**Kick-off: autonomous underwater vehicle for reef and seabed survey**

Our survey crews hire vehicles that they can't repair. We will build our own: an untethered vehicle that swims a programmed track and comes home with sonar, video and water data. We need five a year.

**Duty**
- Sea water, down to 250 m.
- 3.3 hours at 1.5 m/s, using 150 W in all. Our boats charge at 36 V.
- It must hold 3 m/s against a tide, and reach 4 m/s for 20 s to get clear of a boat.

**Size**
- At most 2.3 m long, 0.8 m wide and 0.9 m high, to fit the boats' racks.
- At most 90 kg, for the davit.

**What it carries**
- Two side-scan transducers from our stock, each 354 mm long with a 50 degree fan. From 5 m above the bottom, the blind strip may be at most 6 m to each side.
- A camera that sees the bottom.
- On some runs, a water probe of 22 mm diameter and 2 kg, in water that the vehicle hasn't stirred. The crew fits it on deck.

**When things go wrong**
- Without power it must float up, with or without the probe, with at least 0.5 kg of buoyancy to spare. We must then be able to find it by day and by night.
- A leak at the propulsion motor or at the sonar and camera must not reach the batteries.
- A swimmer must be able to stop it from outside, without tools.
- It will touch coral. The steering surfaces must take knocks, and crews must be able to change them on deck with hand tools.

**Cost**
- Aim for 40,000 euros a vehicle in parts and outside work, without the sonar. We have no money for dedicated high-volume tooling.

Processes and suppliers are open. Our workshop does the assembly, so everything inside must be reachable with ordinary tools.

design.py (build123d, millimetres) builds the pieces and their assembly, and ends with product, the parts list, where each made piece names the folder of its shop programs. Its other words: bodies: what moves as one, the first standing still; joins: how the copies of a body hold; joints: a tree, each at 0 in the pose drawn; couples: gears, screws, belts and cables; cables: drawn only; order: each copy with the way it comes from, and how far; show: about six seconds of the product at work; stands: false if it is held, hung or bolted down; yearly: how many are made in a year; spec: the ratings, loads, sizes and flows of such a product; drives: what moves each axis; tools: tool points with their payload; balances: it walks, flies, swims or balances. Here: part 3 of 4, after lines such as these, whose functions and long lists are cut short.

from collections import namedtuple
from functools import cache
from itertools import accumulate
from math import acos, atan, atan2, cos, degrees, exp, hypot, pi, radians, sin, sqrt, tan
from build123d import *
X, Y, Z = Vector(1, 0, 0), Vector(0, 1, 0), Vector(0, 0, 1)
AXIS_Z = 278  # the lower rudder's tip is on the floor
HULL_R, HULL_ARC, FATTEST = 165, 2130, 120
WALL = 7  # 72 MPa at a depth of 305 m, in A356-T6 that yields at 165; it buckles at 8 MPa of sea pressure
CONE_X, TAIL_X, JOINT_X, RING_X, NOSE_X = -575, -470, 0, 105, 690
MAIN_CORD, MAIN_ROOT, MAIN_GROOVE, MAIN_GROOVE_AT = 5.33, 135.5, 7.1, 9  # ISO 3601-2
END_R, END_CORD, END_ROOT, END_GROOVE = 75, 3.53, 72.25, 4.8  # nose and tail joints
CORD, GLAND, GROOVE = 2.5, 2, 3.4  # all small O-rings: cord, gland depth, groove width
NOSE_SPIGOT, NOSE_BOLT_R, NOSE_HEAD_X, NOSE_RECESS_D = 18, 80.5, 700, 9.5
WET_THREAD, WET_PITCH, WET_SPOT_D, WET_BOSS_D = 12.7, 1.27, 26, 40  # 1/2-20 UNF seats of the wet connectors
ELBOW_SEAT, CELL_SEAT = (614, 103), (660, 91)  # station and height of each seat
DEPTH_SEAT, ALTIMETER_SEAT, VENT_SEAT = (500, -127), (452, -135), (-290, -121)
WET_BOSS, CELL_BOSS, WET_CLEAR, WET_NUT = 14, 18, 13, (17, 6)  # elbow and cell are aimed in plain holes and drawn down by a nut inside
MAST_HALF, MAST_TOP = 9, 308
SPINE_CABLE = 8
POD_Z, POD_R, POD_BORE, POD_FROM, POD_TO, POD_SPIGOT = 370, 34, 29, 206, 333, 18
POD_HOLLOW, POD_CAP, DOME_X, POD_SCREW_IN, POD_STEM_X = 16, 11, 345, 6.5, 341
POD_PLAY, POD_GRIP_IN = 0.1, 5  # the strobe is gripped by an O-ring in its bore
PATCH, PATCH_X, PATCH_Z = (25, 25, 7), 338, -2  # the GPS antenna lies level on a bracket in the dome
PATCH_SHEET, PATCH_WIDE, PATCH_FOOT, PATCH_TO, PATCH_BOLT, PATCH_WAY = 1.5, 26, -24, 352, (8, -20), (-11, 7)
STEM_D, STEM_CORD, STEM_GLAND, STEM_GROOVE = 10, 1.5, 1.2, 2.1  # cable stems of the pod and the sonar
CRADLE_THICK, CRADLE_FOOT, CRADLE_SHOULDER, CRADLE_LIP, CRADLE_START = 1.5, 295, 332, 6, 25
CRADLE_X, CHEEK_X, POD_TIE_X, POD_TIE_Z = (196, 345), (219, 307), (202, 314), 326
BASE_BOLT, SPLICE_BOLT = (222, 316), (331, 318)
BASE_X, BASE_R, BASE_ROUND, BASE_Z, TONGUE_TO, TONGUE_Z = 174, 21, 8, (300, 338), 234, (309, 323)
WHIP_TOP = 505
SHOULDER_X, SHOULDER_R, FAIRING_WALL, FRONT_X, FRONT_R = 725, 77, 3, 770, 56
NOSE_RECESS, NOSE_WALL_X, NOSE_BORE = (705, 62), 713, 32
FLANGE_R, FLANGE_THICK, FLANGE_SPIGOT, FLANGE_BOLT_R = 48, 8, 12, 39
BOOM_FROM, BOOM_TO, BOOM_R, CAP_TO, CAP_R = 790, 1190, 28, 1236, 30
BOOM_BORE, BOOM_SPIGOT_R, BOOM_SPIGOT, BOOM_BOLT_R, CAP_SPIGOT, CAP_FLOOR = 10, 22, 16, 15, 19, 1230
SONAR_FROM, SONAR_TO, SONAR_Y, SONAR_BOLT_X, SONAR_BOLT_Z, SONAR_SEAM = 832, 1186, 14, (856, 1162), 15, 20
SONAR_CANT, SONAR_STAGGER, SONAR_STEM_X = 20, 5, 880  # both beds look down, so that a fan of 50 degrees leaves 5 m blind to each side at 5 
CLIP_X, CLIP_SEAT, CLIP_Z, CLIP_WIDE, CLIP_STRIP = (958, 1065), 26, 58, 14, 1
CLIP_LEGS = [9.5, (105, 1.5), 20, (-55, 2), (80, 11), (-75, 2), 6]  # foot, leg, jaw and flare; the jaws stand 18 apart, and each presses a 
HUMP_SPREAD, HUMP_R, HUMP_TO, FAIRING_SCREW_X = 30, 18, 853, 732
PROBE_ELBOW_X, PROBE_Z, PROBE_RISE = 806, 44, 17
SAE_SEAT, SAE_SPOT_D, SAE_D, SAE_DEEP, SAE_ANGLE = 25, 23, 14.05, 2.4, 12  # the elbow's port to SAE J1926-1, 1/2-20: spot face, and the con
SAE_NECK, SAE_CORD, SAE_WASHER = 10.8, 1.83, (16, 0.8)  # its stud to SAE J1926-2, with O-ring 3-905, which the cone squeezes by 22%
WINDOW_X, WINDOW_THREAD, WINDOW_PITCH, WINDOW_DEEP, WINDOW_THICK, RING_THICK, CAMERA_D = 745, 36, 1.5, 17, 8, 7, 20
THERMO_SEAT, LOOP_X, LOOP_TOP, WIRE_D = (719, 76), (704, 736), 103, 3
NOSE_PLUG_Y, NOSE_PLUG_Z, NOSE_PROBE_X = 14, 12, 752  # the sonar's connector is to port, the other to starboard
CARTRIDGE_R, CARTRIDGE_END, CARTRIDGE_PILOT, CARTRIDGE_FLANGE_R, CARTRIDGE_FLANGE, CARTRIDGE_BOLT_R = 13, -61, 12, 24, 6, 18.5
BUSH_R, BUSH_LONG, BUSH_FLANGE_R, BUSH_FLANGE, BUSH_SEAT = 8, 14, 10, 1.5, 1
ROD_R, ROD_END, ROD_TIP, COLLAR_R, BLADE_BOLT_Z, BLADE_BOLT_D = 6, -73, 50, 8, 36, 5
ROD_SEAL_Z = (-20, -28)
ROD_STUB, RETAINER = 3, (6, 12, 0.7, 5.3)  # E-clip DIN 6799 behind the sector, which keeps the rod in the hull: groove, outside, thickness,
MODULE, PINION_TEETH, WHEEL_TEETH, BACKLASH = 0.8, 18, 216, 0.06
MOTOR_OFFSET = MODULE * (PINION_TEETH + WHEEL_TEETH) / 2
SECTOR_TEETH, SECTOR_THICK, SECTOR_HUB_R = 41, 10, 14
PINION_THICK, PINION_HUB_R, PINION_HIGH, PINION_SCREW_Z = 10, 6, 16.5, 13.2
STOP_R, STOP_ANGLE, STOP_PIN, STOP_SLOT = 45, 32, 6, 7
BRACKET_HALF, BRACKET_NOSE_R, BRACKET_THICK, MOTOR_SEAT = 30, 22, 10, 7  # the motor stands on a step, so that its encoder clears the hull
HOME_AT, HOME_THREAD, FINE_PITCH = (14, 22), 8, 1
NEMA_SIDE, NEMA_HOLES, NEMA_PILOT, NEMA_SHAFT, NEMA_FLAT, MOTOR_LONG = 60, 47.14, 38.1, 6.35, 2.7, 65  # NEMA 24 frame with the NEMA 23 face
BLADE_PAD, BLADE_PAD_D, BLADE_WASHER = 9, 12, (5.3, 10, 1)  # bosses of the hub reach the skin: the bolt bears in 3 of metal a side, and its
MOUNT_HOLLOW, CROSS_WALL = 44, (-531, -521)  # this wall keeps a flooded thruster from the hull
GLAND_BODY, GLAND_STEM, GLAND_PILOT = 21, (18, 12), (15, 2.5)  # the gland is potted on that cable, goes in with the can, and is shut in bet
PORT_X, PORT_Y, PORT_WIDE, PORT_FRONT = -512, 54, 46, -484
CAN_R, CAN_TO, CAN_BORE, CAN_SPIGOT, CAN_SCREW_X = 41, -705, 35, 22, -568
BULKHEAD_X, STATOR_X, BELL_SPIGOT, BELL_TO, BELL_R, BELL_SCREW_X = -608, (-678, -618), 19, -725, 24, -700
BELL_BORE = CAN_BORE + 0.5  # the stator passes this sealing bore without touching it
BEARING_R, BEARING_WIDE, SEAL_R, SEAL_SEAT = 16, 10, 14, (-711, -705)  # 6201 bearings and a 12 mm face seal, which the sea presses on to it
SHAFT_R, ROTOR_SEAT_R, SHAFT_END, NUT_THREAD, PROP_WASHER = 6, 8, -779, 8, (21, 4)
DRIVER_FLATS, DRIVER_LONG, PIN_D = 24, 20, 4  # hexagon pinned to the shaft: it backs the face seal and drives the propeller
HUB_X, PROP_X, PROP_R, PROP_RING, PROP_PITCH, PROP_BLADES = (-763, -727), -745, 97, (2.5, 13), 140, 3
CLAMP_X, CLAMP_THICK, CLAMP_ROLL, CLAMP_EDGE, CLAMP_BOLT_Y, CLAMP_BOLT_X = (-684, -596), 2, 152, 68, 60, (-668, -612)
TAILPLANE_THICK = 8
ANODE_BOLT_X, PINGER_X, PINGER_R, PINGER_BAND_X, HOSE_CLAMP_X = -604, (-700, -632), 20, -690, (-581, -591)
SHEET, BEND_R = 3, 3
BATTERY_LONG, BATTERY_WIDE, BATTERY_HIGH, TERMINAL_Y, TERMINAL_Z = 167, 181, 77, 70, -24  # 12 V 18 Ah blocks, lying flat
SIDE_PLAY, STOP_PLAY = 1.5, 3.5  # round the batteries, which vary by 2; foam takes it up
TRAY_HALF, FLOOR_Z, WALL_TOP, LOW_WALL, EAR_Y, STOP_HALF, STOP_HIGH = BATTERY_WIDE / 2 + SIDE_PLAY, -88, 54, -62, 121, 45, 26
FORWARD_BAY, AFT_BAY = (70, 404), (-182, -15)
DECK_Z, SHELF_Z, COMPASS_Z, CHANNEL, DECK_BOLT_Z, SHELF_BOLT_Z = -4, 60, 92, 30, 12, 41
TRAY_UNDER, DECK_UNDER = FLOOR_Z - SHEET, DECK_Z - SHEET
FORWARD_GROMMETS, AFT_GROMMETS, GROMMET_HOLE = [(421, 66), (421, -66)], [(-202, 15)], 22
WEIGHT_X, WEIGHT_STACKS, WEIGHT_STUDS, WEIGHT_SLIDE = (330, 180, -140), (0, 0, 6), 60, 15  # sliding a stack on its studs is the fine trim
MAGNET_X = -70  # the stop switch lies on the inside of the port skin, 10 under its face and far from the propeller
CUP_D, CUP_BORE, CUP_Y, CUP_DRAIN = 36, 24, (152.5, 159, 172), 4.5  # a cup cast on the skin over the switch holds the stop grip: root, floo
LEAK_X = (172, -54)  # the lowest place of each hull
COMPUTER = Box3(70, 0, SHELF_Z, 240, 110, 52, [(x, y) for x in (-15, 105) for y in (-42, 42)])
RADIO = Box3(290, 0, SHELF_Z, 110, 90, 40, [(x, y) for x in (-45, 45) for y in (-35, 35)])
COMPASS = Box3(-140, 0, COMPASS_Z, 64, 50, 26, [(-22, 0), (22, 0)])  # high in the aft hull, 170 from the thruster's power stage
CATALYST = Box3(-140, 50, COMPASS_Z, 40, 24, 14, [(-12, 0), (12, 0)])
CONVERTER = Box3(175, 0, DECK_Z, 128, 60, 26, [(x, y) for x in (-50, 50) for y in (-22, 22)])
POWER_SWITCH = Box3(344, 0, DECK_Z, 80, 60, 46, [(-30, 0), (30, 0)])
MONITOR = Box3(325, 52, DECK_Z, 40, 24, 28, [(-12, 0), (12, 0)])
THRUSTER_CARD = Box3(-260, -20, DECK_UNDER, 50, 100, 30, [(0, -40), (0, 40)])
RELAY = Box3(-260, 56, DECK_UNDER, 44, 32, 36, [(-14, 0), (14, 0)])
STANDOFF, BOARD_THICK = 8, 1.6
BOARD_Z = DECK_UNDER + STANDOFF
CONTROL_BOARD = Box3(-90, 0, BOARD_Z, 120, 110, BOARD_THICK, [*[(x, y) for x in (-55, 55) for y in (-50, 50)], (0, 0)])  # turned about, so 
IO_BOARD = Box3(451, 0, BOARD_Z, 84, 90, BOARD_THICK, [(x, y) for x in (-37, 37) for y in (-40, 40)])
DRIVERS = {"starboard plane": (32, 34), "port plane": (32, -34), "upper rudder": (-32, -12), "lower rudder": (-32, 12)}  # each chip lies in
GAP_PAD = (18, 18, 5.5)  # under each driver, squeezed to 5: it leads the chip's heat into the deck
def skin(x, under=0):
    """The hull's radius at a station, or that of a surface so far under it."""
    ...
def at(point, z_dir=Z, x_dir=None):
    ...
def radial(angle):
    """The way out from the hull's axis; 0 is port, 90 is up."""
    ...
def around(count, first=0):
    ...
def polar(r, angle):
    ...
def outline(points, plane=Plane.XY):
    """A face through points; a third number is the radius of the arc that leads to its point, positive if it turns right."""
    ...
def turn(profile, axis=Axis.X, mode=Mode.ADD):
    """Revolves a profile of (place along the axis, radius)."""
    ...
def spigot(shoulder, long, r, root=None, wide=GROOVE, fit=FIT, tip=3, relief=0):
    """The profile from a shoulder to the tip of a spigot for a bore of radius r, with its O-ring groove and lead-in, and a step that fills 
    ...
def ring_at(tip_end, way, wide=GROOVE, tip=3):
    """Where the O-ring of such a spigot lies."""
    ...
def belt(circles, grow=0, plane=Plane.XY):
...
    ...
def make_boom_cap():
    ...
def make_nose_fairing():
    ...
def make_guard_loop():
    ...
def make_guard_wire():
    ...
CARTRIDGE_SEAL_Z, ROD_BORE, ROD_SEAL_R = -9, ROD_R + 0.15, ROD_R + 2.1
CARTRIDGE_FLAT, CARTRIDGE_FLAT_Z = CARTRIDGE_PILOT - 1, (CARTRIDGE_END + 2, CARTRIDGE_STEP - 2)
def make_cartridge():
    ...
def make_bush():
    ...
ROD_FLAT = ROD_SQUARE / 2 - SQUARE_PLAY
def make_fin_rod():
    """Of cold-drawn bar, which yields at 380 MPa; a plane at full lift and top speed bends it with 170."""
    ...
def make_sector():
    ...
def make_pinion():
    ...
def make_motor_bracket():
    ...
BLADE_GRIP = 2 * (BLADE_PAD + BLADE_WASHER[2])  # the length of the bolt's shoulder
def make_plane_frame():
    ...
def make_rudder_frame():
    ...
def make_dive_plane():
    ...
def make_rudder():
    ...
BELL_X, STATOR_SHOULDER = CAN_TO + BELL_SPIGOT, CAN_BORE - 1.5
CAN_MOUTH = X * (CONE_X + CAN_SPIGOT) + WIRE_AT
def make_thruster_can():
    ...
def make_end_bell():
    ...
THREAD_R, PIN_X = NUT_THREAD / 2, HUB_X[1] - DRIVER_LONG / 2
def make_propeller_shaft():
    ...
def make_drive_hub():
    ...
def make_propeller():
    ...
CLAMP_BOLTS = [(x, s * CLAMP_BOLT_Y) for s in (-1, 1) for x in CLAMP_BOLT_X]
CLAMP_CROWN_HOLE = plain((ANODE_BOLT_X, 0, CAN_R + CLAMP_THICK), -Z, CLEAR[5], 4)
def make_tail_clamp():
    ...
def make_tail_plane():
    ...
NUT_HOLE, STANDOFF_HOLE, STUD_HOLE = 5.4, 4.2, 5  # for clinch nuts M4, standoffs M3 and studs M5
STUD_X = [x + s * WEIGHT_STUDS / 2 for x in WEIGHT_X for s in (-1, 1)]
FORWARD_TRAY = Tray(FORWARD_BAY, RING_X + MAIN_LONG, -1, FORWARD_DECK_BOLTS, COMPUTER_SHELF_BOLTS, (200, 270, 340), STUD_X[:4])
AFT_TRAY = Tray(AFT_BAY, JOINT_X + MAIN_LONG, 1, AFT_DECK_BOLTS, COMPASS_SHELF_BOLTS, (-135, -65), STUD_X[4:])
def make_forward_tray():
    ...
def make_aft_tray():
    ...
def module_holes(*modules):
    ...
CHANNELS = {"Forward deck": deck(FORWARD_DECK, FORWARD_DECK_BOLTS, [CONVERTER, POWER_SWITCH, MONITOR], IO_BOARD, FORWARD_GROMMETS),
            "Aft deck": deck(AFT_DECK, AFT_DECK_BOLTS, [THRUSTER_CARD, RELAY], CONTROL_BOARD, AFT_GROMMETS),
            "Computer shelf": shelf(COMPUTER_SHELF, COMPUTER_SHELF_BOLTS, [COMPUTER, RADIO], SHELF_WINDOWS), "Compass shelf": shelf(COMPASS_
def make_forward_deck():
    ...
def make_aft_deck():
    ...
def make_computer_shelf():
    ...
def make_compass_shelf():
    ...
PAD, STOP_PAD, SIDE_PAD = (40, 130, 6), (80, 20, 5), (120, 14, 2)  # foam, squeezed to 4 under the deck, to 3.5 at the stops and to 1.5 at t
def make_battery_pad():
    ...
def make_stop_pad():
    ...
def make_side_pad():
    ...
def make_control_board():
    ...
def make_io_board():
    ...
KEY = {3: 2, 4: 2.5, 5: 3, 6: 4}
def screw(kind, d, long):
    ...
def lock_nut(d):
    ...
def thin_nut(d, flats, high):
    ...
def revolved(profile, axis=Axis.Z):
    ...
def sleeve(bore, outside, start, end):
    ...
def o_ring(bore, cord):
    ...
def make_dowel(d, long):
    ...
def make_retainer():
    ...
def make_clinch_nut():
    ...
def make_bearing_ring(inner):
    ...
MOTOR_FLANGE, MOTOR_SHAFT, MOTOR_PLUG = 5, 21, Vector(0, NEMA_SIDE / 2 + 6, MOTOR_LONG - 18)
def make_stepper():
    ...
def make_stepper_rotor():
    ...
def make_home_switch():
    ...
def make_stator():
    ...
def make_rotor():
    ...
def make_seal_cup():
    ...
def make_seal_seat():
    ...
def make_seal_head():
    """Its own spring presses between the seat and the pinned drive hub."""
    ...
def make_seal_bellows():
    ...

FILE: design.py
def wet_fitting(stem, body, d=WET_THREAD, flats=0):
    """A threaded stem under a body whose profile starts on the seat, with a hexagon for a socket spanner."""
    with BuildPart() as fitting:
        turn([(-stem, 0), (-stem, d / 2 - 0.8), (0.8 - stem, d / 2), (0, d / 2), *body], Axis.Z)
        if flats:
            with BuildSketch(Plane.XY.offset(1)):
                Circle(flats)
                RegularPolygon(flats / 2, 6, major_radius=False, mode=CUT)
            extrude(amount=8, mode=CUT)
    return fitting.part


WET_STEM, SHORT_STEM, GLAND_TIP = 18, 13, 5
ELBOW_STEM, CELL_STEM = (boss + WET_NUT[1] + 2 for boss in (WET_BOSS, CELL_BOSS))


def make_service_port():
    return wet_fitting(WET_STEM, [(0, 17), (3, 17), (4, 16), (4, 10), (13, 10), (14, 9), (14, 0)], flats=30)


def make_port_cap():
    return revolved([(15, 0), (15, 10), (4, 10), (4, 14), (16, 14), (19, 11, 3), (19, 0)])


def make_wire_gland():
    """Its shoulder lies on the cross wall, where the sea would press it."""
    (d, long), back = GLAND_STEM, CAN_MOUTH.X - CROSS_WALL[0] + 0.2
    return revolved([(back - GLAND_PILOT[1], 0), (back - GLAND_PILOT[1], GLAND_PILOT[0] / 2), (back, GLAND_PILOT[0] / 2), (back, GLAND_BODY / 2), (0, GLAND_BODY / 2),
                     *spigot(0, long, d / 2, d / 2 - STEM_GLAND, STEM_GROOVE, tip=GLAND_TIP), (long, 0)])


def make_test_plug():
    with BuildPart() as plug:
        add(wet_fitting(8, [(0, 5.5), (2.5, 5.5), (3.5, 4.5), (3.5, 0)], 6))
        hexagon(KEY[6], Pos(0, 0, 1), 2.5, CUT)
    return plug.part


def make_nose_connector():
    return wet_fitting(SHORT_STEM, [(0, 11), (8, 11), (8, 8), (20, 8), (20, 6), (34, 6), (34, 0)], flats=18)


def make_depth_sensor():
    return wet_fitting(WET_STEM + 6, [(0, 12), (5, 12), (6, 11), (6, 4), (4, 4), (4, 0)], flats=18)


def make_altimeter():
    return wet_fitting(WET_STEM, [(0, 12), (6, 12), (7, 11), (7, 0)], flats=21)


def make_vent_plug():
    return wet_fitting(SHORT_STEM, [(0, 12), (4, 12), (5, 11), (5, 0)], flats=18)


def make_thermometer():
    return wet_fitting(8, [(0, 5.5), (4, 5.5), (5, 1.5), (20, 1.5), (21, 0)], 6, flats=8)


SPINE_SLOPE = degrees(atan((skin(560) - skin(ELBOW_SEAT[0])) / (ELBOW_SEAT[0] - 560)))
SPINE_WAY, ELBOW_HIGH, ELBOW_LONG, ELBOW_NECK = (-X).rotate(Axis.Y, SPINE_SLOPE), 12, 42, 12
ELBOW_MOUTH = Vector(ELBOW_SEAT[0], 0, ELBOW_SEAT[1] + ELBOW_HIGH) + SPINE_WAY * ELBOW_LONG


def make_spine_elbow():
    with BuildPart() as elbow:
        add(wet_fitting(ELBOW_STEM, [(0, 11), (4, 11), (4, 8.5), (ELBOW_HIGH + 5, 8.5), (ELBOW_HIGH + 9, 4.5, 4), (ELBOW_HIGH + 9, 0)]))
        post(Z * ELBOW_HIGH, SPINE_WAY, ELBOW_NECK, ELBOW_LONG)
        post(Z * ELBOW_HIGH, SPINE_WAY, 14, ELBOW_LONG - 8)
        post(Z * ELBOW_HIGH + SPINE_WAY * (ELBOW_LONG - 8), SPINE_WAY, 16, 4)
    return elbow.part


def make_bow_cell():
    with BuildPart() as cell:
        add(wet_fitting(CELL_STEM, [(0, 12), (14, 12), (14, 0)]))
        drum = [(-17, 0), (-17, 21), (-13, 25, 4), (-2, 25), (-2, 24), (2, 24), (2, 25), (13, 25), (17, 21, 4), (17, 13), (15.5, 12), (15.5, 0)]
        add(revolved(drum).moved(at((2, 0, 33), -SPINE_WAY)))
    return cell.part


def make_camera():
    return revolved([(-32, 0), (-32, CAMERA_D / 2 - 0.1), (-GLAND, CAMERA_D / 2 - 0.1), (-GLAND, 12), (0, 12), (0, 7), (-1.5, 6), (-1.5, 0)])


SONAR_RING, SONAR_FACE = 14, at((SONAR_STEM_X, SONAR_Y, 0), Y)  # bore of the O-ring round the stem


def make_sonar():
    with BuildPart() as sonar:
        post(X * (SONAR_FROM + 0.2), X, 2 * BOOM_R, SONAR_TO - SONAR_FROM - 0.4)
        block((SONAR_FROM, SONAR_TO), (-40, SONAR_Y), (-40, 40), CUT)
        for s in (1, -1):
            post(X * SONAR_FROM + radial(s * SONAR_SEAM) * BOOM_R, X, 1, SONAR_TO - SONAR_FROM, CUT)  # seams of the acoustic window
        post(SONAR_FACE.position, -Y, STEM_D - 0.1, 3)
        add(SONAR_FACE * sleeve(SONAR_RING, SONAR_RING + 2 * GROOVE, 0, GLAND), mode=CUT)
        for x, z in SONAR_BOLTS:
            post((x, SONAR_Y, z), Y, CLEAR[4], 20, CUT)
            post((x, SONAR_Y + 4, z), Y, 8, 20, CUT)
    return sonar.part


PROBE_STUB, PROBE_STEM, PROBE_NUT = 56, 13, (16, 6)
SAE_RELIEF = (-SAE_DEEP - 0.6, SAE_WASHER[1])  # the stud's neck between its two threads, for O-ring and washer
PROBE_NECK = SAE_WASHER[1] + PROBE_NUT[1] + 2


def make_probe_elbow():
    """An adjustable elbow: it is turned to its aim, and its lock nut then presses washer and O-ring into the port."""
    high, neck = PROBE_Z - SAE_SEAT, PROBE_NECK
    with BuildPart() as elbow:
        add(wet_fitting(PROBE_STEM, [(neck, WET_THREAD / 2), (neck, 9), (high + 6, 9), (high + 8, 7), (high + 8, 0)]))
        add(sleeve(SAE_NECK, 2 * WET_THREAD, *SAE_RELIEF), mode=CUT)
        post(Z * high, X, 12, PROBE_STUB)
    return elbow.part


def make_probe_clip():
    with BuildPart() as clip:
        extrude(strip((0, 0), 0, CLIP_LEGS, CLIP_STRIP, Plane.YZ), CLIP_WIDE / 2, both=True)
        mirror(about=Plane.XZ)
        post((0, 0, 0), Z, CLEAR[4], CLIP_STRIP, CUT)
    return clip.part


PROBE_WAY = X.rotate(Axis.Y, -PROBE_RISE)
PROBE_KNEE = Vector(PROBE_ELBOW_X + PROBE_STUB + 1, 0, PROBE_Z + 3)


def make_probe_socket():
    with BuildPart() as socket:
        post((HUMP_TO + 0.5, 0, PROBE_Z), X, 18, 12)
        add(revolved([(0, 0), (0, 9), (3, 10), (5, 9), (7, 10), (9, 9), (9, 13), (30, 13), (30, 0)]).moved(at(PROBE_KNEE, PROBE_WAY)))
        post((HUMP_TO, 0, PROBE_Z), X, 11.4, PROBE_ELBOW_X + PROBE_STUB - HUMP_TO, CUT)
    return socket.part


def make_locking_sleeve():
    with BuildPart() as ring:
        turn([(10, 13), (10, 15.5), (12, 17.5), (42, 17.5), (42, 14.5), (30, 14.5), (30, 13)], Axis.Z)
        for a in around(18):
            post(polar(18, a) + Z * 14, Z, 3, 30, CUT)
    return ring.part


def make_dummy_plug():
    with BuildPart() as plug:
        post(PROBE_KNEE + PROBE_WAY * 30, PROBE_WAY, 25, 14)
        add(revolved([(0, 0), (0, 11), (26, 12), (30, 8, 4), (30, 0)]).moved(at(PROBE_KNEE + PROBE_WAY * 42, X.rotate(Axis.Y, -4))))
    return plug.part


SPLICE_X, SPLICE_Z = (320, 350), (MAST_TOP + 1, POD_Z - POD_R - 0.3)
STEM_SEAL = Pos(POD_STEM_X, 0, SPLICE_Z[1] + 8)
SPLICE_JOINT = (POD_STEM_X, 0, WHIP_LEAD_Z)  # where the leads meet inside the moulding


def make_mast_splice():
    with BuildPart() as splice:
        block(SPLICE_X, (-MAST_HALF, MAST_HALF), SPLICE_Z)
        post((POD_STEM_X, 0, SPLICE_Z[1]), Z, STEM_D - 0.1, 13)
        add(STEM_SEAL * sleeve(STEM_D - 2 * STEM_GLAND, STEM_D, -STEM_GROOVE / 2, STEM_GROOVE / 2), mode=CUT)
        post((SPLICE_BOLT[0], -10, SPLICE_BOLT[1]), Y, CLEAR[4], 20, CUT)
    return splice.part


STROBE_TO, STROBE_R = 300, POD_HOLLOW - POD_PLAY


def make_strobe():
    return revolved([(POD_FROM, 0), (POD_FROM, STROBE_R - 1), (POD_FROM + 2, STROBE_R), (STROBE_TO - 10, STROBE_R), (STROBE_TO, STROBE_R - 10, 10), (STROBE_TO, 0)], Axis.X)


def make_gps_antenna():
    with BuildPart() as patch:
        with BuildSketch():
            RectangleRounded(*PATCH[:2], 3)
        extrude(amount=PATCH[2])
    return patch.part


def make_potting():
    with BuildPart() as resin:
        post((BASE_X, 0, BASE_Z[0]), Z, WELL_D, WELL_TOP - BASE_Z[0])
        post((BASE_X, 0, WHIP_LEAD_Z), X, WHIP_LEAD_D, BASE_R)
        post((BASE_X, 0, BASE_Z[1]), -Z, 6, WHIP_STUD, CUT)
    return resin.part


def make_whip():
    return wet_fitting(WHIP_STUD, [(0, 9), (6, 9), (6, 7), (9, 7), (9, 9), (14, 9), (19, 2), (WHIP_TOP - BASE_Z[1] - 2, 1.6), (WHIP_TOP - BASE_Z[1], 0, 2.2)], 6)


def band(circles, thick, wide, lock):
    """A cable tie or hose clamp round circles, with its lock (x, y, size)."""
    with BuildPart() as part:
        extrude(belt(circles, thick).cut(belt(circles)), wide / 2, both=True)
        x, y, size = lock
        block((x - size / 2, x + size / 2), (y - size / 2, y + size / 2), (-wide / 2 - 0.5, wide / 2 + 0.5))
    return part.part


def make_pod_tie():
    y, z = MAST_HALF + CRADLE_THICK, POD_TIE_Z - POD_Z + TIE_SLOT[1] / 2
    return band([(-y, z + 0.5, 0.5), (y, z + 0.5, 0.5), (0, 0, POD_R)], 1.2, 4.5, (POD_R + 3, 0, 5))


def make_mast_tie():
    y = MAST_HALF + 0.5
    return band([(-TIE_BACK + 0.6, y, 0.5), (-TIE_BACK + 0.6, -y, 0.5), (SPINE_CABLE / 2 + 1, 0, SPINE_CABLE / 2 + 1)], 1.2, 4.5, (-TIE_BACK + 2, -y - 3, 4))


def make_elbow_tie():
    """It binds the elbow's neck on the cable; its lock is on top, and its tail stands out to port."""
    r, width = ELBOW_NECK / 2, (-1.8, 1.8)
    with BuildPart() as tie:
        add(sleeve(ELBOW_NECK, ELBOW_NECK + 2.4, *width))
        block((-2, 2), (r + 0.5, r + 5), width)
        block((0, 16), (r + 3, r + 4.2), width)
    return tie.part


def make_hose_clamp():
    with BuildPart() as clamp:
        add(sleeve(2 * CAN_R, 2 * CAN_R + 1.6, -4, 4))
        post((-9, CAN_R + 4, 0), X, 7.5, 18)
    return clamp.part


PINGER_COLLAR = PINGER_R + CLAMP_THICK  # lies on the can, under the band
PINGER_Z = CAN_R + PINGER_COLLAR


def make_pinger_band():
    return band([(0, 0, CAN_R), (0, PINGER_Z, PINGER_COLLAR)], 0.8, 9, (0, PINGER_Z + PINGER_COLLAR + 3.8, 7))


def make_pinger():
    return revolved([(PINGER_X[0], 0), (PINGER_X[0], PINGER_COLLAR - 1), (PINGER_X[0] + 1, PINGER_COLLAR), (CLAMP_X[0] - 0.5, PINGER_COLLAR), (CLAMP_X[0] - 0.5, PINGER_R),
                     (PINGER_X[1] - 8, PINGER_R), (PINGER_X[1] - 8, 0)], Axis.X)


def make_pinger_cap():
    return revolved([(PINGER_X[1] - 8, 0), (PINGER_X[1] - 8, PINGER_R), (PINGER_X[1] - 3, PINGER_R), (PINGER_X[1], PINGER_R - 3, 3), (PINGER_X[1], 0)], Axis.X)


ANODE_UNDER, ANODE_CORE, ANODE_COLLAR = -66, 10, (20, -54, -51)  # the bolt bears on a cast-in steel sleeve, and stays tight and in contact as the zinc wastes


def make_anode_core():
    with BuildPart() as core:
        add([sleeve(CLEAR[5], ANODE_CORE, ANODE_UNDER, -CAN_R - CLAMP_THICK), sleeve(CLEAR[5], *ANODE_COLLAR)])
    return core.part


def make_anode():
    with BuildPart() as anode:
        extrude(outline([(-672, -36), (-672, -48), (-620, ANODE_UNDER), (-590, ANODE_UNDER), (-562, -60), (-562, -36)], Plane.XZ), 19, both=True)
        fillet([e for e in anode.edges() if e.center().Z < -40 and abs(e.center().Y) > 18], 7)
        post(X * -700, X, 2 * (CAN_R + CLAMP_THICK), 200, CUT)
        turn([(CONE_X - 1, 0), (CONE_X - 1, skin(CONE_X) + 1), (-555, skin(-555) + 1.5), (-555, 0)], mode=CUT)
        post((ANODE_BOLT_X, 0, -70), Z, ANODE_CORE, 40, CUT)
        add(Pos(ANODE_BOLT_X, 0, 0) * make_anode_core(), mode=CUT)
    return anode.part


def make_battery():
    """Lying on its side, terminals toward +x; plus is to starboard."""
    with BuildPart() as battery:
        block((-BATTERY_LONG, 0), (-BATTERY_WIDE / 2, BATTERY_WIDE / 2), (0, BATTERY_HIGH))
        fillet(battery.edges(), 4)
        for s in (1, -1):
            block((-14, 1), (s * (TERMINAL_Y - 12), s * BATTERY_WIDE), (TERMINAL_Z - FLOOR_Z - 12, BATTERY_HIGH + 1), CUT)
            post((-14, s * TERMINAL_Y, TERMINAL_Z - FLOOR_Z), X, 12, 10)
    return battery.part


SOCKET = 6  # how far a socket stands out of its case

SOCKETS = {"computer": {"supply": (X, -36, 14), "radio": (-Y, 95, 30), "io": (X, 36, 44), "sonar": (X, 14, 44), "control": (-X, 36, 14), "compass": (-X, 12, 44), "data": (-X, -38, 40)},
           "radio": {"computer": (-Y, -25, 30), "supply": (Y, 0, 20), "antenna": (X, 0, 20)}, "compass": {"computer": (X, -12, 12)}, "catalyst": {},
           "converter": {"in": (X, -18, 16), "computer": (-Y, 40, 16), "radio": (Y, 40, 10), "io": (-Y, 10, 8)}, "monitor": {"in": (-X, 0, 20), "out": (X, 0, 20), "signal": (Z, 0, 0)},
           "switch": {"plus": (-Y, 20, 22), "minus": (Y, 30, 20), "converter": (-X, 15, 22), "control": (-Y, -26, 26), "thruster plus": (-Y, -10, 38), "thruster minus": (-Y, -26, 38), "charge": (X, 12, 24)},
           "card": {"plus": (Z, -13, -36), "minus": (Z, 13, -36), "motor": (Z, 8, 25), "signal": (X, -30, 18)}, "relay": {"in": (Z, 13, 0), "out": (Z, -13, 0), "coil": (X, 8, 26)}}
MODULES = {"computer": COMPUTER, "radio": RADIO, "compass": COMPASS, "catalyst": CATALYST, "converter": CONVERTER, "switch": POWER_SWITCH, "monitor": MONITOR, "card": THRUSTER_CARD, "relay": RELAY}
MODULE_THREAD = 8


def socket_at(name, which):
    """A socket's mouth in its module's own coordinates: on the lid at x and y, or along a side at a height."""
    m, (way, u, v) = MODULES[name], SOCKETS[name][which]
    if way == Z:
        return Vector(u, v, m.high + SOCKET)
    return way * ((m.long if way.X else m.wide) / 2 + SOCKET) + (Y if way.X else X) * u + Z * v


def make_module(name):
    m = MODULES[name]
    with BuildPart() as module:
        with BuildSketch():
            RectangleRounded(m.long, m.wide, 3)
        extrude(amount=m.high)
        chamfer(module.edges().group_by(Axis.Z)[-1], 1)
        if name in ("computer", "converter", "card"):
            with BuildSketch(Plane.XY.offset(m.high)):
                with GridLocations(1, 8, 1, int(m.wide / 8) - 1):
                    Rectangle(m.long - 16, 4)
            extrude(amount=-3, mode=CUT)  # cooling ribs
        for which, (way, _, _) in SOCKETS[name].items():
            add(Solid.make_box(12, 10, SOCKET + 3, Plane((-6, -5, -SOCKET - 3))).moved(at(socket_at(name, which), way, X if way == Z else Z.cross(way))))
        for x, y in m.holes:
            post((x, y, 0), Z, 4, MODULE_THREAD, CUT)
    return module.part


WEIGHT, STUD_LONG, LEAK_PROBE, SMALL_PROBE, REED = (120, 85, 5), 40, (24, 10, 3), (4.5, 8, 2.8), (28, 10, 6)


def make_trim_weight():
    with BuildPart() as weight:
        with BuildSketch():
            RectangleRounded(*WEIGHT[:2], 8)
            with GridLocations(WEIGHT_STUDS, 1, 2, 1):
                SlotCenterToCenter(2 * WEIGHT_SLIDE, CLEAR[5], mode=CUT)
        extrude(amount=-WEIGHT[2])
    return weight.part


def stuck_on(long, wide, high):
    """A sensor with a self-adhesive back."""
    with BuildPart() as sensor:
        with BuildSketch():
            RectangleRounded(long, wide, 2)
        extrude(amount=high)
    return sensor.part


def make_stop_grip():
    """A magnet lies in its tip; a rib above the drain holds it in the cup, and a knob gives the hand a hold."""
    r, rim = CUP_BORE / 2, CUP_Y[2] - CUP_Y[1]
    return revolved([(0.5, 0), (0.5, r - 1.5), (1.5, r - 0.5), (7.5, r - 0.5), (8, r + 0.2), (10, r + 0.2), (10.5, r - 0.5), (rim, r - 0.5), (rim, 16), (rim + 3, 16),
                     (rim + 5, 9), (rim + 11, 9), (rim + 13, 15), (rim + 17, 15), (rim + 19, 13), (rim + 19, 0)])


def make_grommet(hole, sheet, wall):
    r, lip = hole / 2, wall * 2 / 3
    return revolved([(-lip, r - wall), (-lip, r - wall / 6), (0, r + 0.3 * wall), (0, r), (sheet, r), (sheet, r + lip), (sheet + lip, r + lip), (sheet + lip, r - wall)])


# ======== Where the copies lie

HOME = Location()
FLIP = Rot(180, 0, 0)
SEATS = [seat(f) for f in FINS]
TURNED = [seat(f) * Rot(0, 0, f.angle) for f in FINS]
BLADES = [place * Rot(0, 0, 180 * (f in RUDDERS)) for f, place in zip(FINS, TURNED)]
BRACKETS = [place * Pos(0, 0, CARTRIDGE_END) for place in SEATS]
MOTORS = [place * Pos(MOTOR_OFFSET, 0, MOTOR_SEAT) for place in BRACKETS]
ROTORS = [place * Rot(0, 0, 180 / PINION_TEETH - RATIO * f.angle) for f, place in zip(FINS, MOTORS)]
PINIONS = [place * Pos(0, 0, ROD_END - CARTRIDGE_END - MOTOR_SEAT) for place in ROTORS]
SECTORS = [place * Pos(0, 0, ROD_END) for place in TURNED]
HOME_GAP = 1  # set by its nut
HOME_SWITCHES = [place * Pos(*HOME_AT, SECTOR_THICK + HOME_GAP) for place in (s * Pos(0, 0, ROD_END) for s in SEATS)]
POD = Pos(0, 0, POD_Z)
PROBE = at(PROBE_KNEE, PROBE_WAY)
WINDOW_SEAT = at(WINDOW_AT - WINDOW_OUT * WINDOW_DEEP, WINDOW_OUT)
PORTS = [at((PORT_X, s * PORT_Y, 0), Y * s) for s in (1, -1)]  # charging to port, data to starboard
BEARINGS = [at(X * x, X) for x in (BULKHEAD_X, BELL_X - BEARING_WIDE)]
BATTERIES = [Pos(FORWARD_BAY[1], 0, FLOOR_Z), Pos(FORWARD_BAY[0], 0, FLOOR_Z) * Rot(0, 0, 180), Pos(AFT_BAY[1], 0, FLOOR_Z)]
BILGES = [at((x, 0, -skin(x, WALL)), (FATTEST - x, 0, HULL_ARC), X * HULL_ARC + Z * (x - FATTEST)) for x in LEAK_X]
SUMPS = [Pos(x, 0, -sqrt(r * r - (SMALL_PROBE[1] / 2) ** 2)) for x, r in ((STATOR_X[0] - 2.6, CAN_BORE), (NOSE_PROBE_X, NOSE_BORE))]  # under the shaft's seal, and in the nose
GLAND_SEAT = at(MOUNT_WIRE_HOLE.at, X)
MAGNET_SWITCH = at((MAGNET_X, skin(MAGNET_X, WALL) - 0.1, 0), (FATTEST - MAGNET_X, -HULL_ARC, 0), X * HULL_ARC + Y * (FATTEST - MAGNET_X))
WEIGHTS = [Pos(x, 0, TRAY_UNDER - k * WEIGHT[2]) for x, count in zip(WEIGHT_X, WEIGHT_STACKS) for k in range(count)]
WEIGHT_NUTS = [at((x, 0, TRAY_UNDER - WEIGHT_STACKS[k // 2] * WEIGHT[2]), -Z) for k, x in enumerate(STUD_X)]
STOP_PADS = [at((x + s * STOP_PLAY, 0, FLOOR_Z + BEND_R + STOP_HIGH / 2), -X * s, Y) for bay in (FORWARD_BAY, AFT_BAY) for x, s in zip(bay, (-1, 1))]
SIDE_PADS = [at((spot(place, -BATTERY_LONG / 2).X, s * TRAY_HALF, FLOOR_Z + 12), -Y * s, X) for place in BATTERIES for s in (1, -1)]
PAD_X = (275, 140, -100)
TRAYS = (FORWARD_TRAY, AFT_TRAY)
FRAME_SIDES = [(x, s, c.bolt_z) for c in CHANNELS.values() for x in c.bolts for s in (1, -1)]
BOARD_POSTS = module_holes(IO_BOARD, CONTROL_BOARD)
CRADLE_OUT = MAST_HALF + CRADLE_THICK
CLAMP_OUT = TAILPLANE_THICK / 2 + CLAMP_THICK


def seat_at(place):
    return at((place[0], 0, place[1]), Z * place[1], X)


def module_at(m):
    return Pos(m.x, m.y, m.z) * (FLIP if m.z == DECK_UNDER else Rot(0, 0, 180) if m is CONTROL_BOARD else HOME)


def module_screws(*keys):
    return [module_at(MODULES[key]) * at((x, y, -SHEET), -Z) for key in keys for x, y in MODULES[key].holes]


BY_COMPASS = ("compass", "catalyst")  # held by brass screws


# Screws without a lock nut are set with medium thread locker, which also keeps the sea from between stainless steel and aluminium.
# It would craze acrylic: the pod's screws are of nylon and go in dry. They only keep cap and dome on in air; the sea presses both home.
Screws = namedtuple("Screws", "kind d long places")
SCREWS = {
    "Joint screw": Screws("cap", 6, 20, [at(head, -way) for seam in (RING_X, JOINT_X) for head, way in joint_screws(seam)]),
    "Tail screw": Screws("cap", 6, 20, [at(X * TAIL_FLANGE_X + p, X) for p in TAIL_BOLTS]),
    "Nose screw": Screws("cap", 5, 20, [at(X * NOSE_HEAD_X + p, X) for p in NOSE_BOLTS]),
    "Flange screw": Screws("cap", 5, 16, [at(X * (FRONT_X + FLANGE_THICK) + p, X) for p in FLANGE_BOLTS]),
    "Boom screw": Screws("cap", 5, 25, [at(X * (FRONT_X - FLANGE_SPIGOT) + p, -X) for p in BOOM_BOLTS]),
    "Cap screw": Screws("button", 4, 12, [at(p + way * CAP_R, way) for p, way in CAP_BOLTS]),
    "Sonar screw": Screws("button", 4, 12, [bed * at((x, SONAR_Y + 4, z), Y) for bed in SONAR_BEDS for x, z in SONAR_BOLTS]),
    "Clip screw": Screws("button", 4, 10, [at((x, 0, CLIP_SEAT + CLIP_STRIP)) for x in CLIP_X]),
    "Fairing screw": Screws("button", 3, 8, [at(p + way * FAIRING_SEAT, way) for p, way in FAIRING_BOLTS]),
    "Cartridge screw": Screws("sunk", 4, 16, [place * Pos(p.X, p.Y, CARTRIDGE_FLANGE) for place in SEATS for p in CARTRIDGE_BOLTS]),
    "Motor screw": Screws("cap", 5, 12, [place * Pos(p.X, p.Y, MOTOR_FLANGE) for place in MOTORS for p in MOTOR_BOLTS]),
    "Bracket set screw": Screws("set", 6, 10, [place * at((-CARTRIDGE_FLAT - 10, 0, BRACKET_THICK / 2), -X) for place in BRACKETS]),
    "Sector set screw": Screws("set", 6, 10, [place * at((-ROD_FLAT - 10, 0, SECTOR_THICK / 2), -X) for place in SECTORS]),
    "Pinion set screw": Screws("set", 4, 5, [place * at((-NEMA_FLAT - 5, 0, PINION_SCREW_Z), -X) for place in PINIONS]),
    "Blade bolt": Screws("fitted", 4, 27, [place * at((0, s * BLADE_GRIP / 2, BLADE_BOLT_Z), Y * s) for place, s in zip(BLADES, (-1, 1, 1, -1))]),  # set in barrier paste, between nylon washers
    "Can screw": Screws("button", 4, 20, [at(p + way * CAN_BOLT_SEAT, way) for p, way in CAN_BOLTS]),
    "Bell screw": Screws("sunk", 3, 12, [at(p + way * (CAN_R - 0.34), way) for p, way in BELL_BOLTS]),
    "Clamp bolt": Screws("button", 4, 20, [at((x, y, CLAMP_OUT)) for x, y in CLAMP_BOLTS]),
    "Anode bolt": Screws("cap", 5, 35, [at((ANODE_BOLT_X, 0, ANODE_UNDER), -Z)]),
    "Crown screw": Screws("button", 5, 12, [at(CLAMP_CROWN_HOLE.at)]),  # fixes the tail to the can, metal on metal
    "Cradle bolt": Screws("button", 4, 30, [at((x, -CRADLE_OUT, z), -Y) for x, z in CRADLE_HOLES]),
    "Pod screw": Screws("button", 3, 12, [POD * at(p + way * POD_R, way) for end in POD_BOLTS.values() for p, way in end]),
    "Tray screw": Screws("cap", 6, 20, [at((t.ear + SHEET, y, z), X) for t in TRAYS for y, z in LUG_BOLTS]),
    "Frame screw": Screws("button", 4, 10, [at((x, s * (TRAY_HALF + SHEET), z), Y * s) for x, s, z in FRAME_SIDES]),
    "Module screw": Screws("button", 4, 10, module_screws(*[key for key in MODULES if key not in BY_COMPASS])),
    "Compass screw": Screws("button", 4, 10, module_screws(*BY_COMPASS)),
    "Bracket screw": Screws("button", 3, 8, [POD * at(p - X * PATCH_SHEET, -X) for p in PATCH_BOLTS]),
    "Board screw": Screws("button", 3, 8, [at((x, y, BOARD_Z + BOARD_THICK)) for x, y in BOARD_POSTS]),
}


def screws(name):
    kind, d, long, places = SCREWS[name]
    return [place * screw(kind, d, long) for place in places]


def copies(piece, places):
    return [place * piece for place in places]


def nuts_under(name, grip):
    return copies(lock_nut(SCREWS[name].d), [place * Pos(0, 0, -grip) * FLIP for place in SCREWS[name].places])


RINGS = {  # bore, cord, places
    "Main O-ring": (2 * MAIN_ROOT, MAIN_CORD, [at(X * (seam + MAIN_GROOVE_AT + MAIN_GROOVE / 2), X) for seam in (RING_X, JOINT_X)]),
    "End O-ring": (2 * END_ROOT, END_CORD, [at(X * ring_at(end, way, END_GROOVE), X) for end, way in ((NOSE_X - NOSE_SPIGOT, -1), (MOUNT_TIP, 1))]),
    "Flange O-ring": (2 * (NOSE_BORE - GLAND), CORD, [at(X * ring_at(FRONT_X - FLANGE_SPIGOT, -1), X)]),
    "Boom O-ring": (2 * (BOOM_SPIGOT_R - GLAND), CORD, [at(X * ring_at(end, way), X) for end, way in ((BOOM_FROM - BOOM_SPIGOT, -1), (BOOM_TO + CAP_SPIGOT, 1))]),
    "Window O-ring": (24.5, CORD, [WINDOW_SEAT * Pos(0, 0, CORD / 2 - GLAND)]),
    "Thruster O-ring": (2 * (CAN_BORE - GLAND), CORD, [at(X * ring_at(CONE_X + CAN_SPIGOT, 1), X)]),
    "Bell O-ring": (2 * (BELL_BORE - GLAND), CORD, [at(X * ring_at(BELL_X, 1), X)]),
    "Pod O-ring": (2 * (POD_BORE - GLAND), CORD, [POD * at(X * ring_at(end, way), X) for end, way in ((POD_FROM + POD_SPIGOT, 1), (POD_TO - POD_SPIGOT, -1))]),
    "Grip ring": (2 * (GRIP_ROOT - CORD), CORD, [POD * at(X * POD_GRIP, X)]),
    "Stem O-ring": (STEM_D - 2 * STEM_GLAND, STEM_CORD, [STEM_SEAL]),
    "Gland O-ring": (GLAND_STEM[0] - 2 * STEM_GLAND, STEM_CORD, [GLAND_SEAT * Pos(0, 0, ring_at(GLAND_STEM[1], 1, STEM_GROOVE, GLAND_TIP))]),
    "Sonar O-ring": (SONAR_RING, CORD, [bed * SONAR_FACE * Pos(0, 0, GLAND - CORD / 2) for bed in SONAR_BEDS]),
    "Cartridge O-ring": (2 * (CARTRIDGE_R - GLAND), CORD, [place * Pos(0, 0, CARTRIDGE_SEAL_Z) for place in SEATS]),
    "Rod seal": (2 * ROD_SEAL_R - 2 * CORD, CORD, [place * Pos(0, 0, z) for place in SEATS for z in ROD_SEAL_Z]),
}


FREE_BORE = {"Main O-ring": 266.1, "End O-ring": 142.5}  # AS568-378 and -255, stretched by 1.8 and 1.4% so that they hug their grooves


def rings(name):
    bore, cord, places = RINGS[name]
    return copies(o_ring(bore, cord), places)


if __name__ == "__main__":
    assembly = Compound(children=[
        HOME * make_forward_hull(),  # Forward hull-1
        HOME * make_middle_ring(),  # Middle ring-1
        HOME * make_aft_hull(),  # Aft hull-1
        HOME * make_motor_mount(),  # Motor mount-1
        HOME * make_mast(),  # Mast-1
        HOME * make_starboard_cradle(),  # Starboard cradle-1
        HOME * make_port_cradle(),  # Port cradle-1
        HOME * make_whip_base(),  # Whip base-1
        Pos(BASE_X, 0, BASE_Z[1]) * make_whip(),  # Whip-1
        HOME * make_potting(),  # Feed potting-1
        HOME * make_mast_splice(),  # Mast splice-1
        POD * make_pod_tube(),  # Pod tube-1
        POD * make_pod_dome(),  # Pod dome-1
        POD * make_pod_cap(),  # Pod cap-1
        POD * make_strobe(),  # Strobe-1
        POD * make_antenna_bracket(),  # Antenna bracket-1
        POD * at((DOME_FACE, 0, PATCH_WAY[0]), -X) * make_grommet(PATCH_WAY[1], PATCH_SHEET, 1),  # Lead grommet-1
        POD * Pos(PATCH_X, 0, PATCH_Z) * make_gps_antenna(),  # GPS antenna-1
        *copies(make_pod_tie(), [at((x, 0, POD_Z), X, Y) for x in POD_TIE_X]),  # Pod tie
        *copies(make_mast_tie(), MAST_TIES),  # Mast tie
        seat_at(ELBOW_SEAT) * make_spine_elbow(),  # Spine elbow-1
        at(ELBOW_MOUTH - SPINE_WAY * 2, -SPINE_WAY, Y) * make_elbow_tie(),  # Elbow tie-1
        seat_at(CELL_SEAT) * make_bow_cell(),  # Conductivity cell-1
        *copies(thin_nut(WET_THREAD, *WET_NUT), [at((x, 0, z - boss), -Z) for (x, z), boss in ((ELBOW_SEAT, WET_BOSS), (CELL_SEAT, CELL_BOSS))]),  # Fitting nut
        seat_at(DEPTH_SEAT) * make_depth_sensor(),  # Depth sensor-1
        seat_at(ALTIMETER_SEAT) * make_altimeter(),  # Altimeter-1
        seat_at(VENT_SEAT) * make_vent_plug(),  # Vent plug-1
        HOME * make_nose_body(),  # Nose body-1
        HOME * make_nose_flange(),  # Nose flange-1
        HOME * make_nose_fairing(),  # Nose fairing-1
        WINDOW_SEAT * make_camera(),  # Camera-1
        WINDOW_SEAT * make_window(),  # Window-1
        WINDOW_SEAT * Pos(0, 0, WINDOW_THICK) * make_window_ring(),  # Window ring-1
        seat_at(THERMO_SEAT) * make_thermometer(),  # Thermometer-1
        at(NOSE_PLUGS[0], -X) * make_nose_connector(),  # Nose connector-1
        at(NOSE_PLUGS[1], -X) * make_nose_connector(),  # Sonar connector-1
        *copies(make_test_plug(), [at(port.at, -port.along) for port in (MOUNT_TEST_HOLE, NOSE_TEST_HOLE)]),  # Test plug
        HOME * make_guard_loop(),  # Guard loop-1
        HOME * make_guard_wire(),  # Guard wire-1
        HOME * make_boom(),  # Boom-1
        HOME * make_boom_cap(),  # Boom cap-1
        *copies(make_sonar(), SONAR_BEDS),  # Sonar transducer
        *copies(make_probe_clip(), [Pos(x, 0, CLIP_SEAT) for x in CLIP_X]),  # Probe clip
        SAE_AT * Pos(0, 0, SAE_WASHER[1]) * thin_nut(WET_THREAD, *PROBE_NUT),  # Elbow nut-1
        SAE_AT * sleeve(SAE_NECK, SAE_WASHER[0], 0, SAE_WASHER[1]),  # Elbow washer-1
        SAE_AT * Pos(0, 0, -SAE_CORD / 2) * o_ring(SAE_NECK, SAE_CORD),  # Elbow O-ring-1
        SAE_AT * make_probe_elbow(),  # Probe elbow-1
        HOME * make_probe_socket(),  # Probe socket-1
        PROBE * make_locking_sleeve(),  # Locking sleeve-1
        HOME * make_dummy_plug(),  # Dummy plug-1
        *copies(make_cartridge(), SEATS),  # Cartridge
        *copies(make_bush(), [place * end for place in SEATS for end in (Pos(0, 0, BUSH_SEAT), Pos(0, 0, CARTRIDGE_END) * FLIP)]),  # Bush
        *copies(make_motor_bracket(), BRACKETS),  # Motor bracket
        *copies(make_dowel(STOP_PIN, 20), [place * Pos(STOP_R, 0, BRACKET_THICK - 20.5) for place in BRACKETS]),  # Stop pin
        *copies(make_home_switch(), HOME_SWITCHES),  # Home switch
        *copies(thin_nut(HOME_THREAD, 13, 4), [place * Pos(*HOME_AT, BRACKET_THICK) for place in BRACKETS]),  # Switch nut
        *copies(make_stepper(), MOTORS),  # Stepper
        *copies(make_stepper_rotor(), ROTORS),  # Stepper rotor
        *copies(make_pinion(), PINIONS),  # Pinion
        *copies(make_sector(), SECTORS),  # Sector
        *copies(make_fin_rod(), TURNED),  # Fin rod
        *copies(make_retainer(), [place * Pos(0, 0, -RETAINER[2]) for place in SECTORS]),  # Rod clip
        *copies(make_plane_frame(), BLADES[:2]),  # Plane frame
        *copies(make_dive_plane(), BLADES[:2]),  # Dive plane
        *copies(make_rudder_frame(), BLADES[2:]),  # Rudder frame
        *copies(make_rudder(), BLADES[2:]),  # Rudder
        *copies(make_service_port(), PORTS),  # Service port
        PORTS[0] * make_port_cap(),  # Start cap-1
        PORTS[1] * make_port_cap(),  # Port cap-1
        GLAND_SEAT * make_wire_gland(),  # Wire gland-1
        HOME * make_thruster_can(),  # Thruster can-1
        HOME * make_end_bell(),  # End bell-1
        HOME * make_stator(),  # Thruster stator-1
        HOME * make_rotor(),  # Thruster rotor-1
        HOME * make_propeller_shaft(),  # Propeller shaft-1
        *copies(make_bearing_ring(False), BEARINGS),  # Bearing outer ring
        *copies(make_bearing_ring(True), BEARINGS),  # Bearing inner ring
        HOME * make_seal_seat(),  # Seal seat-1
        HOME * make_seal_head(),  # Seal head-1
        HOME * make_seal_cup(),  # Seal cup-1
        HOME * make_seal_bellows(),  # Seal bellows-1
        HOME * make_drive_hub(),  # Drive hub-1
        Pos(PIN_X, 0, -DRIVER_FLATS / 2) * make_dowel(PIN_D, DRIVER_FLATS),  # Drive pin-1
        HOME * make_propeller(),  # Propeller-1
        at(X * HUB_X[0], -X) * sleeve(CLEAR[NUT_THREAD], PROP_WASHER[0], 0, PROP_WASHER[1]),  # Propeller washer-1
        at(X * (HUB_X[0] - PROP_WASHER[1]), -X) * lock_nut(NUT_THREAD),  # Propeller nut-1
        *copies(make_tail_clamp(), [HOME, FLIP]),  # Tail clamp
        *copies(make_tail_plane(), [HOME, FLIP]),  # Tail plane
        HOME * make_anode(),  # Anode-1
        Pos(ANODE_BOLT_X, 0, 0) * make_anode_core(),  # Anode core-1
        Pos(0, 0, PINGER_Z) * make_pinger(),  # Pinger-1
        Pos(0, 0, PINGER_Z) * make_pinger_cap(),  # Pinger cap-1
        at(X * PINGER_BAND_X, X, Y) * make_pinger_band(),  # Pinger band-1
        *copies(make_hose_clamp(), [at(X * x, X, radial(a)) for x, a in zip(HOSE_CLAMP_X, (20, 35))]),  # Hose clamp
        HOME * make_forward_tray(),  # Forward tray-1
        HOME * make_aft_tray(),  # Aft tray-1
        HOME * make_forward_deck(),  # Forward deck-1
        HOME * make_aft_deck(),  # Aft deck-1
        HOME * make_computer_shelf(),  # Computer shelf-1
        HOME * make_compass_shelf(),  # Compass shelf-1
        *copies(make_battery(), BATTERIES),  # Battery
        *copies(make_battery_pad(), [Pos(x, 0, DECK_UNDER - PAD[2]) for x in PAD_X]),  # Battery pad
        *copies(make_stop_pad(), STOP_PADS),  # Stop pad
        *copies(make_side_pad(), SIDE_PADS),  # Side pad
        *copies(make_trim_weight(), WEIGHTS),  # Trim weight
        *copies(stuck_on(*LEAK_PROBE), BILGES),  # Leak probe
        *copies(stuck_on(*SMALL_PROBE), SUMPS),  # Small leak probe
        module_at(COMPUTER) * make_module("computer"),  # Computer-1
        module_at(RADIO) * make_module("radio"),  # Radio module-1
        module_at(COMPASS) * make_module("compass"),  # Compass-1
        module_at(CONVERTER) * make_module("converter"),  # Converter-1
        module_at(POWER_SWITCH) * make_module("switch"),  # Power switch-1
        module_at(MONITOR) * make_module("monitor"),  # Battery monitor-1
        module_at(THRUSTER_CARD) * make_module("card"),  # Thruster card-1
        module_at(RELAY) * make_module("relay"),  # Thruster relay-1
        module_at(CATALYST) * make_module("catalyst"),  # Catalyst-1
        MAGNET_SWITCH * stuck_on(*REED),  # Magnet switch-1
        at((MAGNET_X, CUP_Y[1], 0), Y) * make_stop_grip(),  # Stop grip-1
        module_at(CONTROL_BOARD) * make_control_board(),  # Control board-1
        *copies(stuck_on(*GAP_PAD), [module_at(CONTROL_BOARD) * Pos(x, y, DECK_Z - BOARD_Z) for x, y in DRIVERS.values()]),  # Gap pad
        module_at(IO_BOARD) * make_io_board(),  # IO board-1
        *copies(make_grommet(GROMMET_HOLE, SHEET, 3), [Pos(x, y, DECK_UNDER) for x, y in FORWARD_GROMMETS + AFT_GROMMETS]),  # Grommet
        *copies(make_clinch_nut(), [at((x, s * (TRAY_HALF - SHEET), z), -Y * s) for x, s, z in FRAME_SIDES]),  # Clinch nut

        *copies(sleeve(3, STANDOFF_HOLE, 0, STANDOFF), [Pos(x, y, DECK_UNDER) for x, y in BOARD_POSTS]),  # Standoff
        *copies(make_dowel(STUD_HOLE, STUD_LONG), [at((x, 0, FLOOR_Z), -Z) for x in STUD_X]),  # Stud
        *copies(sleeve(5.3, 15, 0, 1.2), WEIGHT_NUTS),  # Weight washer
        *copies(lock_nut(5), [place * Pos(0, 0, 1.2) for place in WEIGHT_NUTS]),  # Weight nut
        *copies(sleeve(*BLADE_WASHER[:2], 0, BLADE_WASHER[2]), [place * Pos(0, 0, -z) for place in SCREWS["Blade bolt"].places for z in (BLADE_WASHER[2], BLADE_GRIP)]),  # Blade washer
        *nuts_under("Blade bolt", BLADE_GRIP),  # Blade nut
        *nuts_under("Clamp bolt", 2 * CLAMP_OUT),  # Clamp nut
        *nuts_under("Cradle bolt", 2 * CRADLE_OUT),  # Cradle nut
        *rings("Main O-ring"),  # Main O-ring
        *rings("End O-ring"),  # End O-ring
        *rings("Flange O-ring"),  # Flange O-ring
        *rings("Boom O-ring"),  # Boom O-ring
        *rings("Window O-ring"),  # Window O-ring
        *rings("Thruster O-ring"),  # Thruster O-ring
        *rings("Bell O-ring"),  # Bell O-ring
        *rings("Pod O-ring"),  # Pod O-ring
        *rings("Grip ring"),  # Grip ring
        *rings("Stem O-ring"),  # Stem O-ring
        *rings("Gland O-ring"),  # Gland O-ring
        *rings("Sonar O-ring"),  # Sonar O-ring
        *rings("Cartridge O-ring"),  # Cartridge O-ring
        *rings("Rod seal"),  # Rod seal
        *screws("Joint screw"),  # Joint screw
        *screws("Tail screw"),  # Tail screw
        *screws("Nose screw"),  # Nose screw
        *screws("Flange screw"),  # Flange screw
        *screws("Boom screw"),  # Boom screw
        *screws("Cap screw"),  # Cap screw
        *screws("Sonar screw"),  # Sonar screw
        *screws("Clip screw"),  # Clip screw
        *screws("Fairing screw"),  # Fairing screw
        *screws("Cartridge screw"),  # Cartridge screw
        *screws("Motor screw"),  # Motor screw
        *screws("Bracket set screw"),  # Bracket set screw
        *screws("Sector set screw"),  # Sector set screw
        *screws("Pinion set screw"),  # Pinion set screw
        *screws("Blade bolt"),  # Blade bolt
        *screws("Can screw"),  # Can screw
        *screws("Bell screw"),  # Bell screw
        *screws("Clamp bolt"),  # Clamp bolt
        *screws("Anode bolt"),  # Anode bolt
        *screws("Cradle bolt"),  # Cradle bolt
        *screws("Pod screw"),  # Pod screw
        *screws("Tray screw"),  # Tray screw
        *screws("Frame screw"),  # Frame screw
        *screws("Module screw"),  # Module screw
        *screws("Compass screw"),  # Compass screw
        *screws("Bracket screw"),  # Bracket screw
        *screws("Crown screw"),  # Crown screw
        *screws("Board screw"),  # Board screw
    ])
    assembly.move(Pos(0, 0, AXIS_Z))


# ======== The product

def world(point):
    return [round(v, 3) for v in Vector(point) + Z * AXIS_Z]


def towards(way):
    return [round(v, 4) for v in Vector(way).normalized()]


def made(name, material, finish, **more):
    return {name: {"folder": name.lower().replace(" ", "_"), "material": material, "finish": finish, **more}}


def bought(name, what, finish, material, grams, *threads):
    return {name: {"bought": what, "finish": finish, "material": material, "grams": grams, **({"threads": list(threads)} if threads else {})}}


def thread(male, d, start, end, pitch=None):
    return {"male": male, "d": d, "pitch": pitch or PITCH[d], "from": list(Vector(start)), "to": list(Vector(end))}


def stem(long, d=WET_THREAD):
    return thread(True, d, (0, 0, 0), Z * -long)


def module(name, key, what, grams, finish="dark grey paint"):
    return bought(name, what, finish, "aluminium", grams, *[thread(False, 4, (x, y, 0), (x, y, MODULE_THREAD)) for x, y in MODULES[key].holes])


CAST, BAR, PLATE, STAINLESS, ACETAL = "aluminium A356", "aluminium 6061-T6", "aluminium 5052-H32", "stainless steel 316", "acetal (POM)"
GEAR = "aluminium 7075-T6"
POLYURETHANE = "rubber CR"
STEPPER = "stepper motor NEMA 24, 65 long, 2.2 N m, 2.4 ohm, 2 A chopped from 36 V, with a 1000 line encoder 5 V"
THRUSTER_MOTOR = "frameless brushless DC motor 70 x 60, 36 V 700 W, 3.2 N m, 6.5 N m peak, with Hall sensors and a thermistor in the winding"
FACE_SEAL, PINGER, PORT = "balanced mechanical face seal 12 x 28, 40 bar, carbon on ceramic", "recovery pinger 37 kHz with its own cell", "wet bulkhead connector 1/2-20, 8 pins, with O-ring"
PROBE_LEAD, PROBE_ELBOW = "wet in-line socket with locking sleeve and dummy plug", "adjustable right-angle wet bulkhead connector 1/2-20, SAE J1926, with lock nut, washer and O-ring"
ANODE = "zinc hull anode, teardrop, for an 86 mm tube, with a cast-in stainless sleeve"
PIECES = {
    **made("Forward hull", CAST, "white paint"), **made("Middle ring", CAST, "white paint"), **made("Aft hull", CAST, "white paint"),
    **made("Motor mount", BAR, "white paint"), **made("Mast", CAST, "#f56a0c paint"),
    **made("Starboard cradle", PLATE, "light grey paint"), **made("Port cradle", PLATE, "light grey paint"), **made("Whip base", BAR, "light grey paint"),
    **made("Pod tube", "acrylic", "clear"), **made("Pod dome", ACETAL, "white plastic"), **made("Pod cap", ACETAL, "white plastic"), **made("Antenna bracket", PLATE, "aluminium"),
    **made("Nose body", BAR, "black anodised"), **made("Nose flange", BAR, "black anodised"), **made("Nose fairing", "PA12", "black plastic"),
    **made("Window", "acrylic", "clear"), **made("Window ring", BAR, "aluminium", threads=[thread(True, WINDOW_THREAD, (0, 0, 0), Z * RING_THICK)]),
    **made("Guard loop", STAINLESS, "stainless steel"), **made("Guard wire", STAINLESS, "stainless steel"),
    **made("Boom", BAR, "aluminium"), **made("Boom cap", STAINLESS, "stainless steel"),
    **made("Cartridge", BAR, "white paint"), **made("Bush", ACETAL, "white plastic"), **made("Motor bracket", BAR, "aluminium"),
    **made("Pinion", STAINLESS, "stainless steel"), **made("Sector", GEAR, "aluminium"), **made("Fin rod", STAINLESS, "stainless steel"),
    **made("Plane frame", BAR, "aluminium"), **made("Rudder frame", BAR, "aluminium"),
    **made("Dive plane", POLYURETHANE, "#3a3a3c plastic"), **made("Rudder", POLYURETHANE, "black plastic"),
    **made("Thruster can", BAR, "black anodised"), **made("End bell", BAR, "black anodised"),
    **made("Propeller shaft", STAINLESS, "stainless steel"), **made("Drive hub", STAINLESS, "stainless steel"), **made("Propeller", "PA12", "black plastic"),
    **made("Tail clamp", PLATE, "aluminium"), **made("Tail plane", "PA12", "white plastic"),
    **{k: v for name in ("Forward tray", "Aft tray", *CHANNELS) for k, v in made(name, PLATE, "aluminium").items()},
    **made("Battery pad", "foam", "black foam"), **made("Stop pad", "foam", "black foam"), **made("Side pad", "foam", "black foam"),
    **made("Control board", "FR4", "green"), **made("IO board", "FR4", "green"),
    **bought("Whip", "whip antenna 900 MHz on an insulated M6 stud, with an O-ring under its foot", "stainless steel", "stainless steel", 35, stem(WHIP_STUD, 6)),
    **bought("Feed potting", "two-part polyurethane potting compound for sea water", "black plastic", "polyurethane", 7),
    **bought("Mast splice", "moulded cable splice with a stem for an O-ring", "white plastic", "polyurethane", 25),
    **bought("Strobe", "xenon strobe 12 V 2 W, with a plug", "yellow plastic", "plastic", 70), **bought("GPS antenna", "active GPS patch antenna 25 x 25, 5 V, self-adhesive, with a plug", "light grey plastic", "ceramic", 25),
    **bought("Pod tie", "cable tie 4.5 x 280", "white plastic", "PA6", 2), **bought("Mast tie", "cable tie 4.5 x 100", "white plastic", "PA6", 1),
    **bought("Elbow tie", "cable tie 3.6 x 100", "white plastic", "PA6", 0.5),
    **bought("Spine elbow", "right-angle cable penetrator 1/2-20 with O-ring", "stainless steel", "stainless steel", 85, stem(ELBOW_STEM)),
    **bought("Conductivity cell", "inductive conductivity sensor 12 V, 1/2-20 stem with O-ring", "#f0e6c8 plastic", "plastic", 110, stem(CELL_STEM)),
    **bought("Fitting nut", "thin bulkhead nut 1/2-20", "stainless steel", "stainless steel", 6, thread(False, WET_THREAD, (0, 0, 0), Z * WET_NUT[1])),
    **bought("Altimeter", "echo sounder 500 kHz, 12 V 0.5 W, 1/2-20 stem with O-ring", "black plastic", "polyurethane", 45, stem(WET_STEM)),
    **bought("Depth sensor", "pressure sensor 40 bar 12 V, 1/2-20 stem with O-ring", "stainless steel", "stainless steel", 45, stem(WET_STEM + 6)),
    **bought("Vent plug", "pressure relief valve 1/2-20 with O-ring and pump port, opens outward at 0.1 bar", "stainless steel", "stainless steel", 30, stem(SHORT_STEM)),
    **bought("Camera", "bullet video camera 12 V 1 W", "black plastic", "aluminium", 25),
    **bought("Thermometer", "platinum thermometer probe M6 with O-ring", "stainless steel", "stainless steel", 6, stem(8, 6)),
    **bought("Nose connector", "sealed bulkhead connector 1/2-20, 16 pins, with O-ring and plug", "black rubber", "brass", 50, stem(SHORT_STEM)),
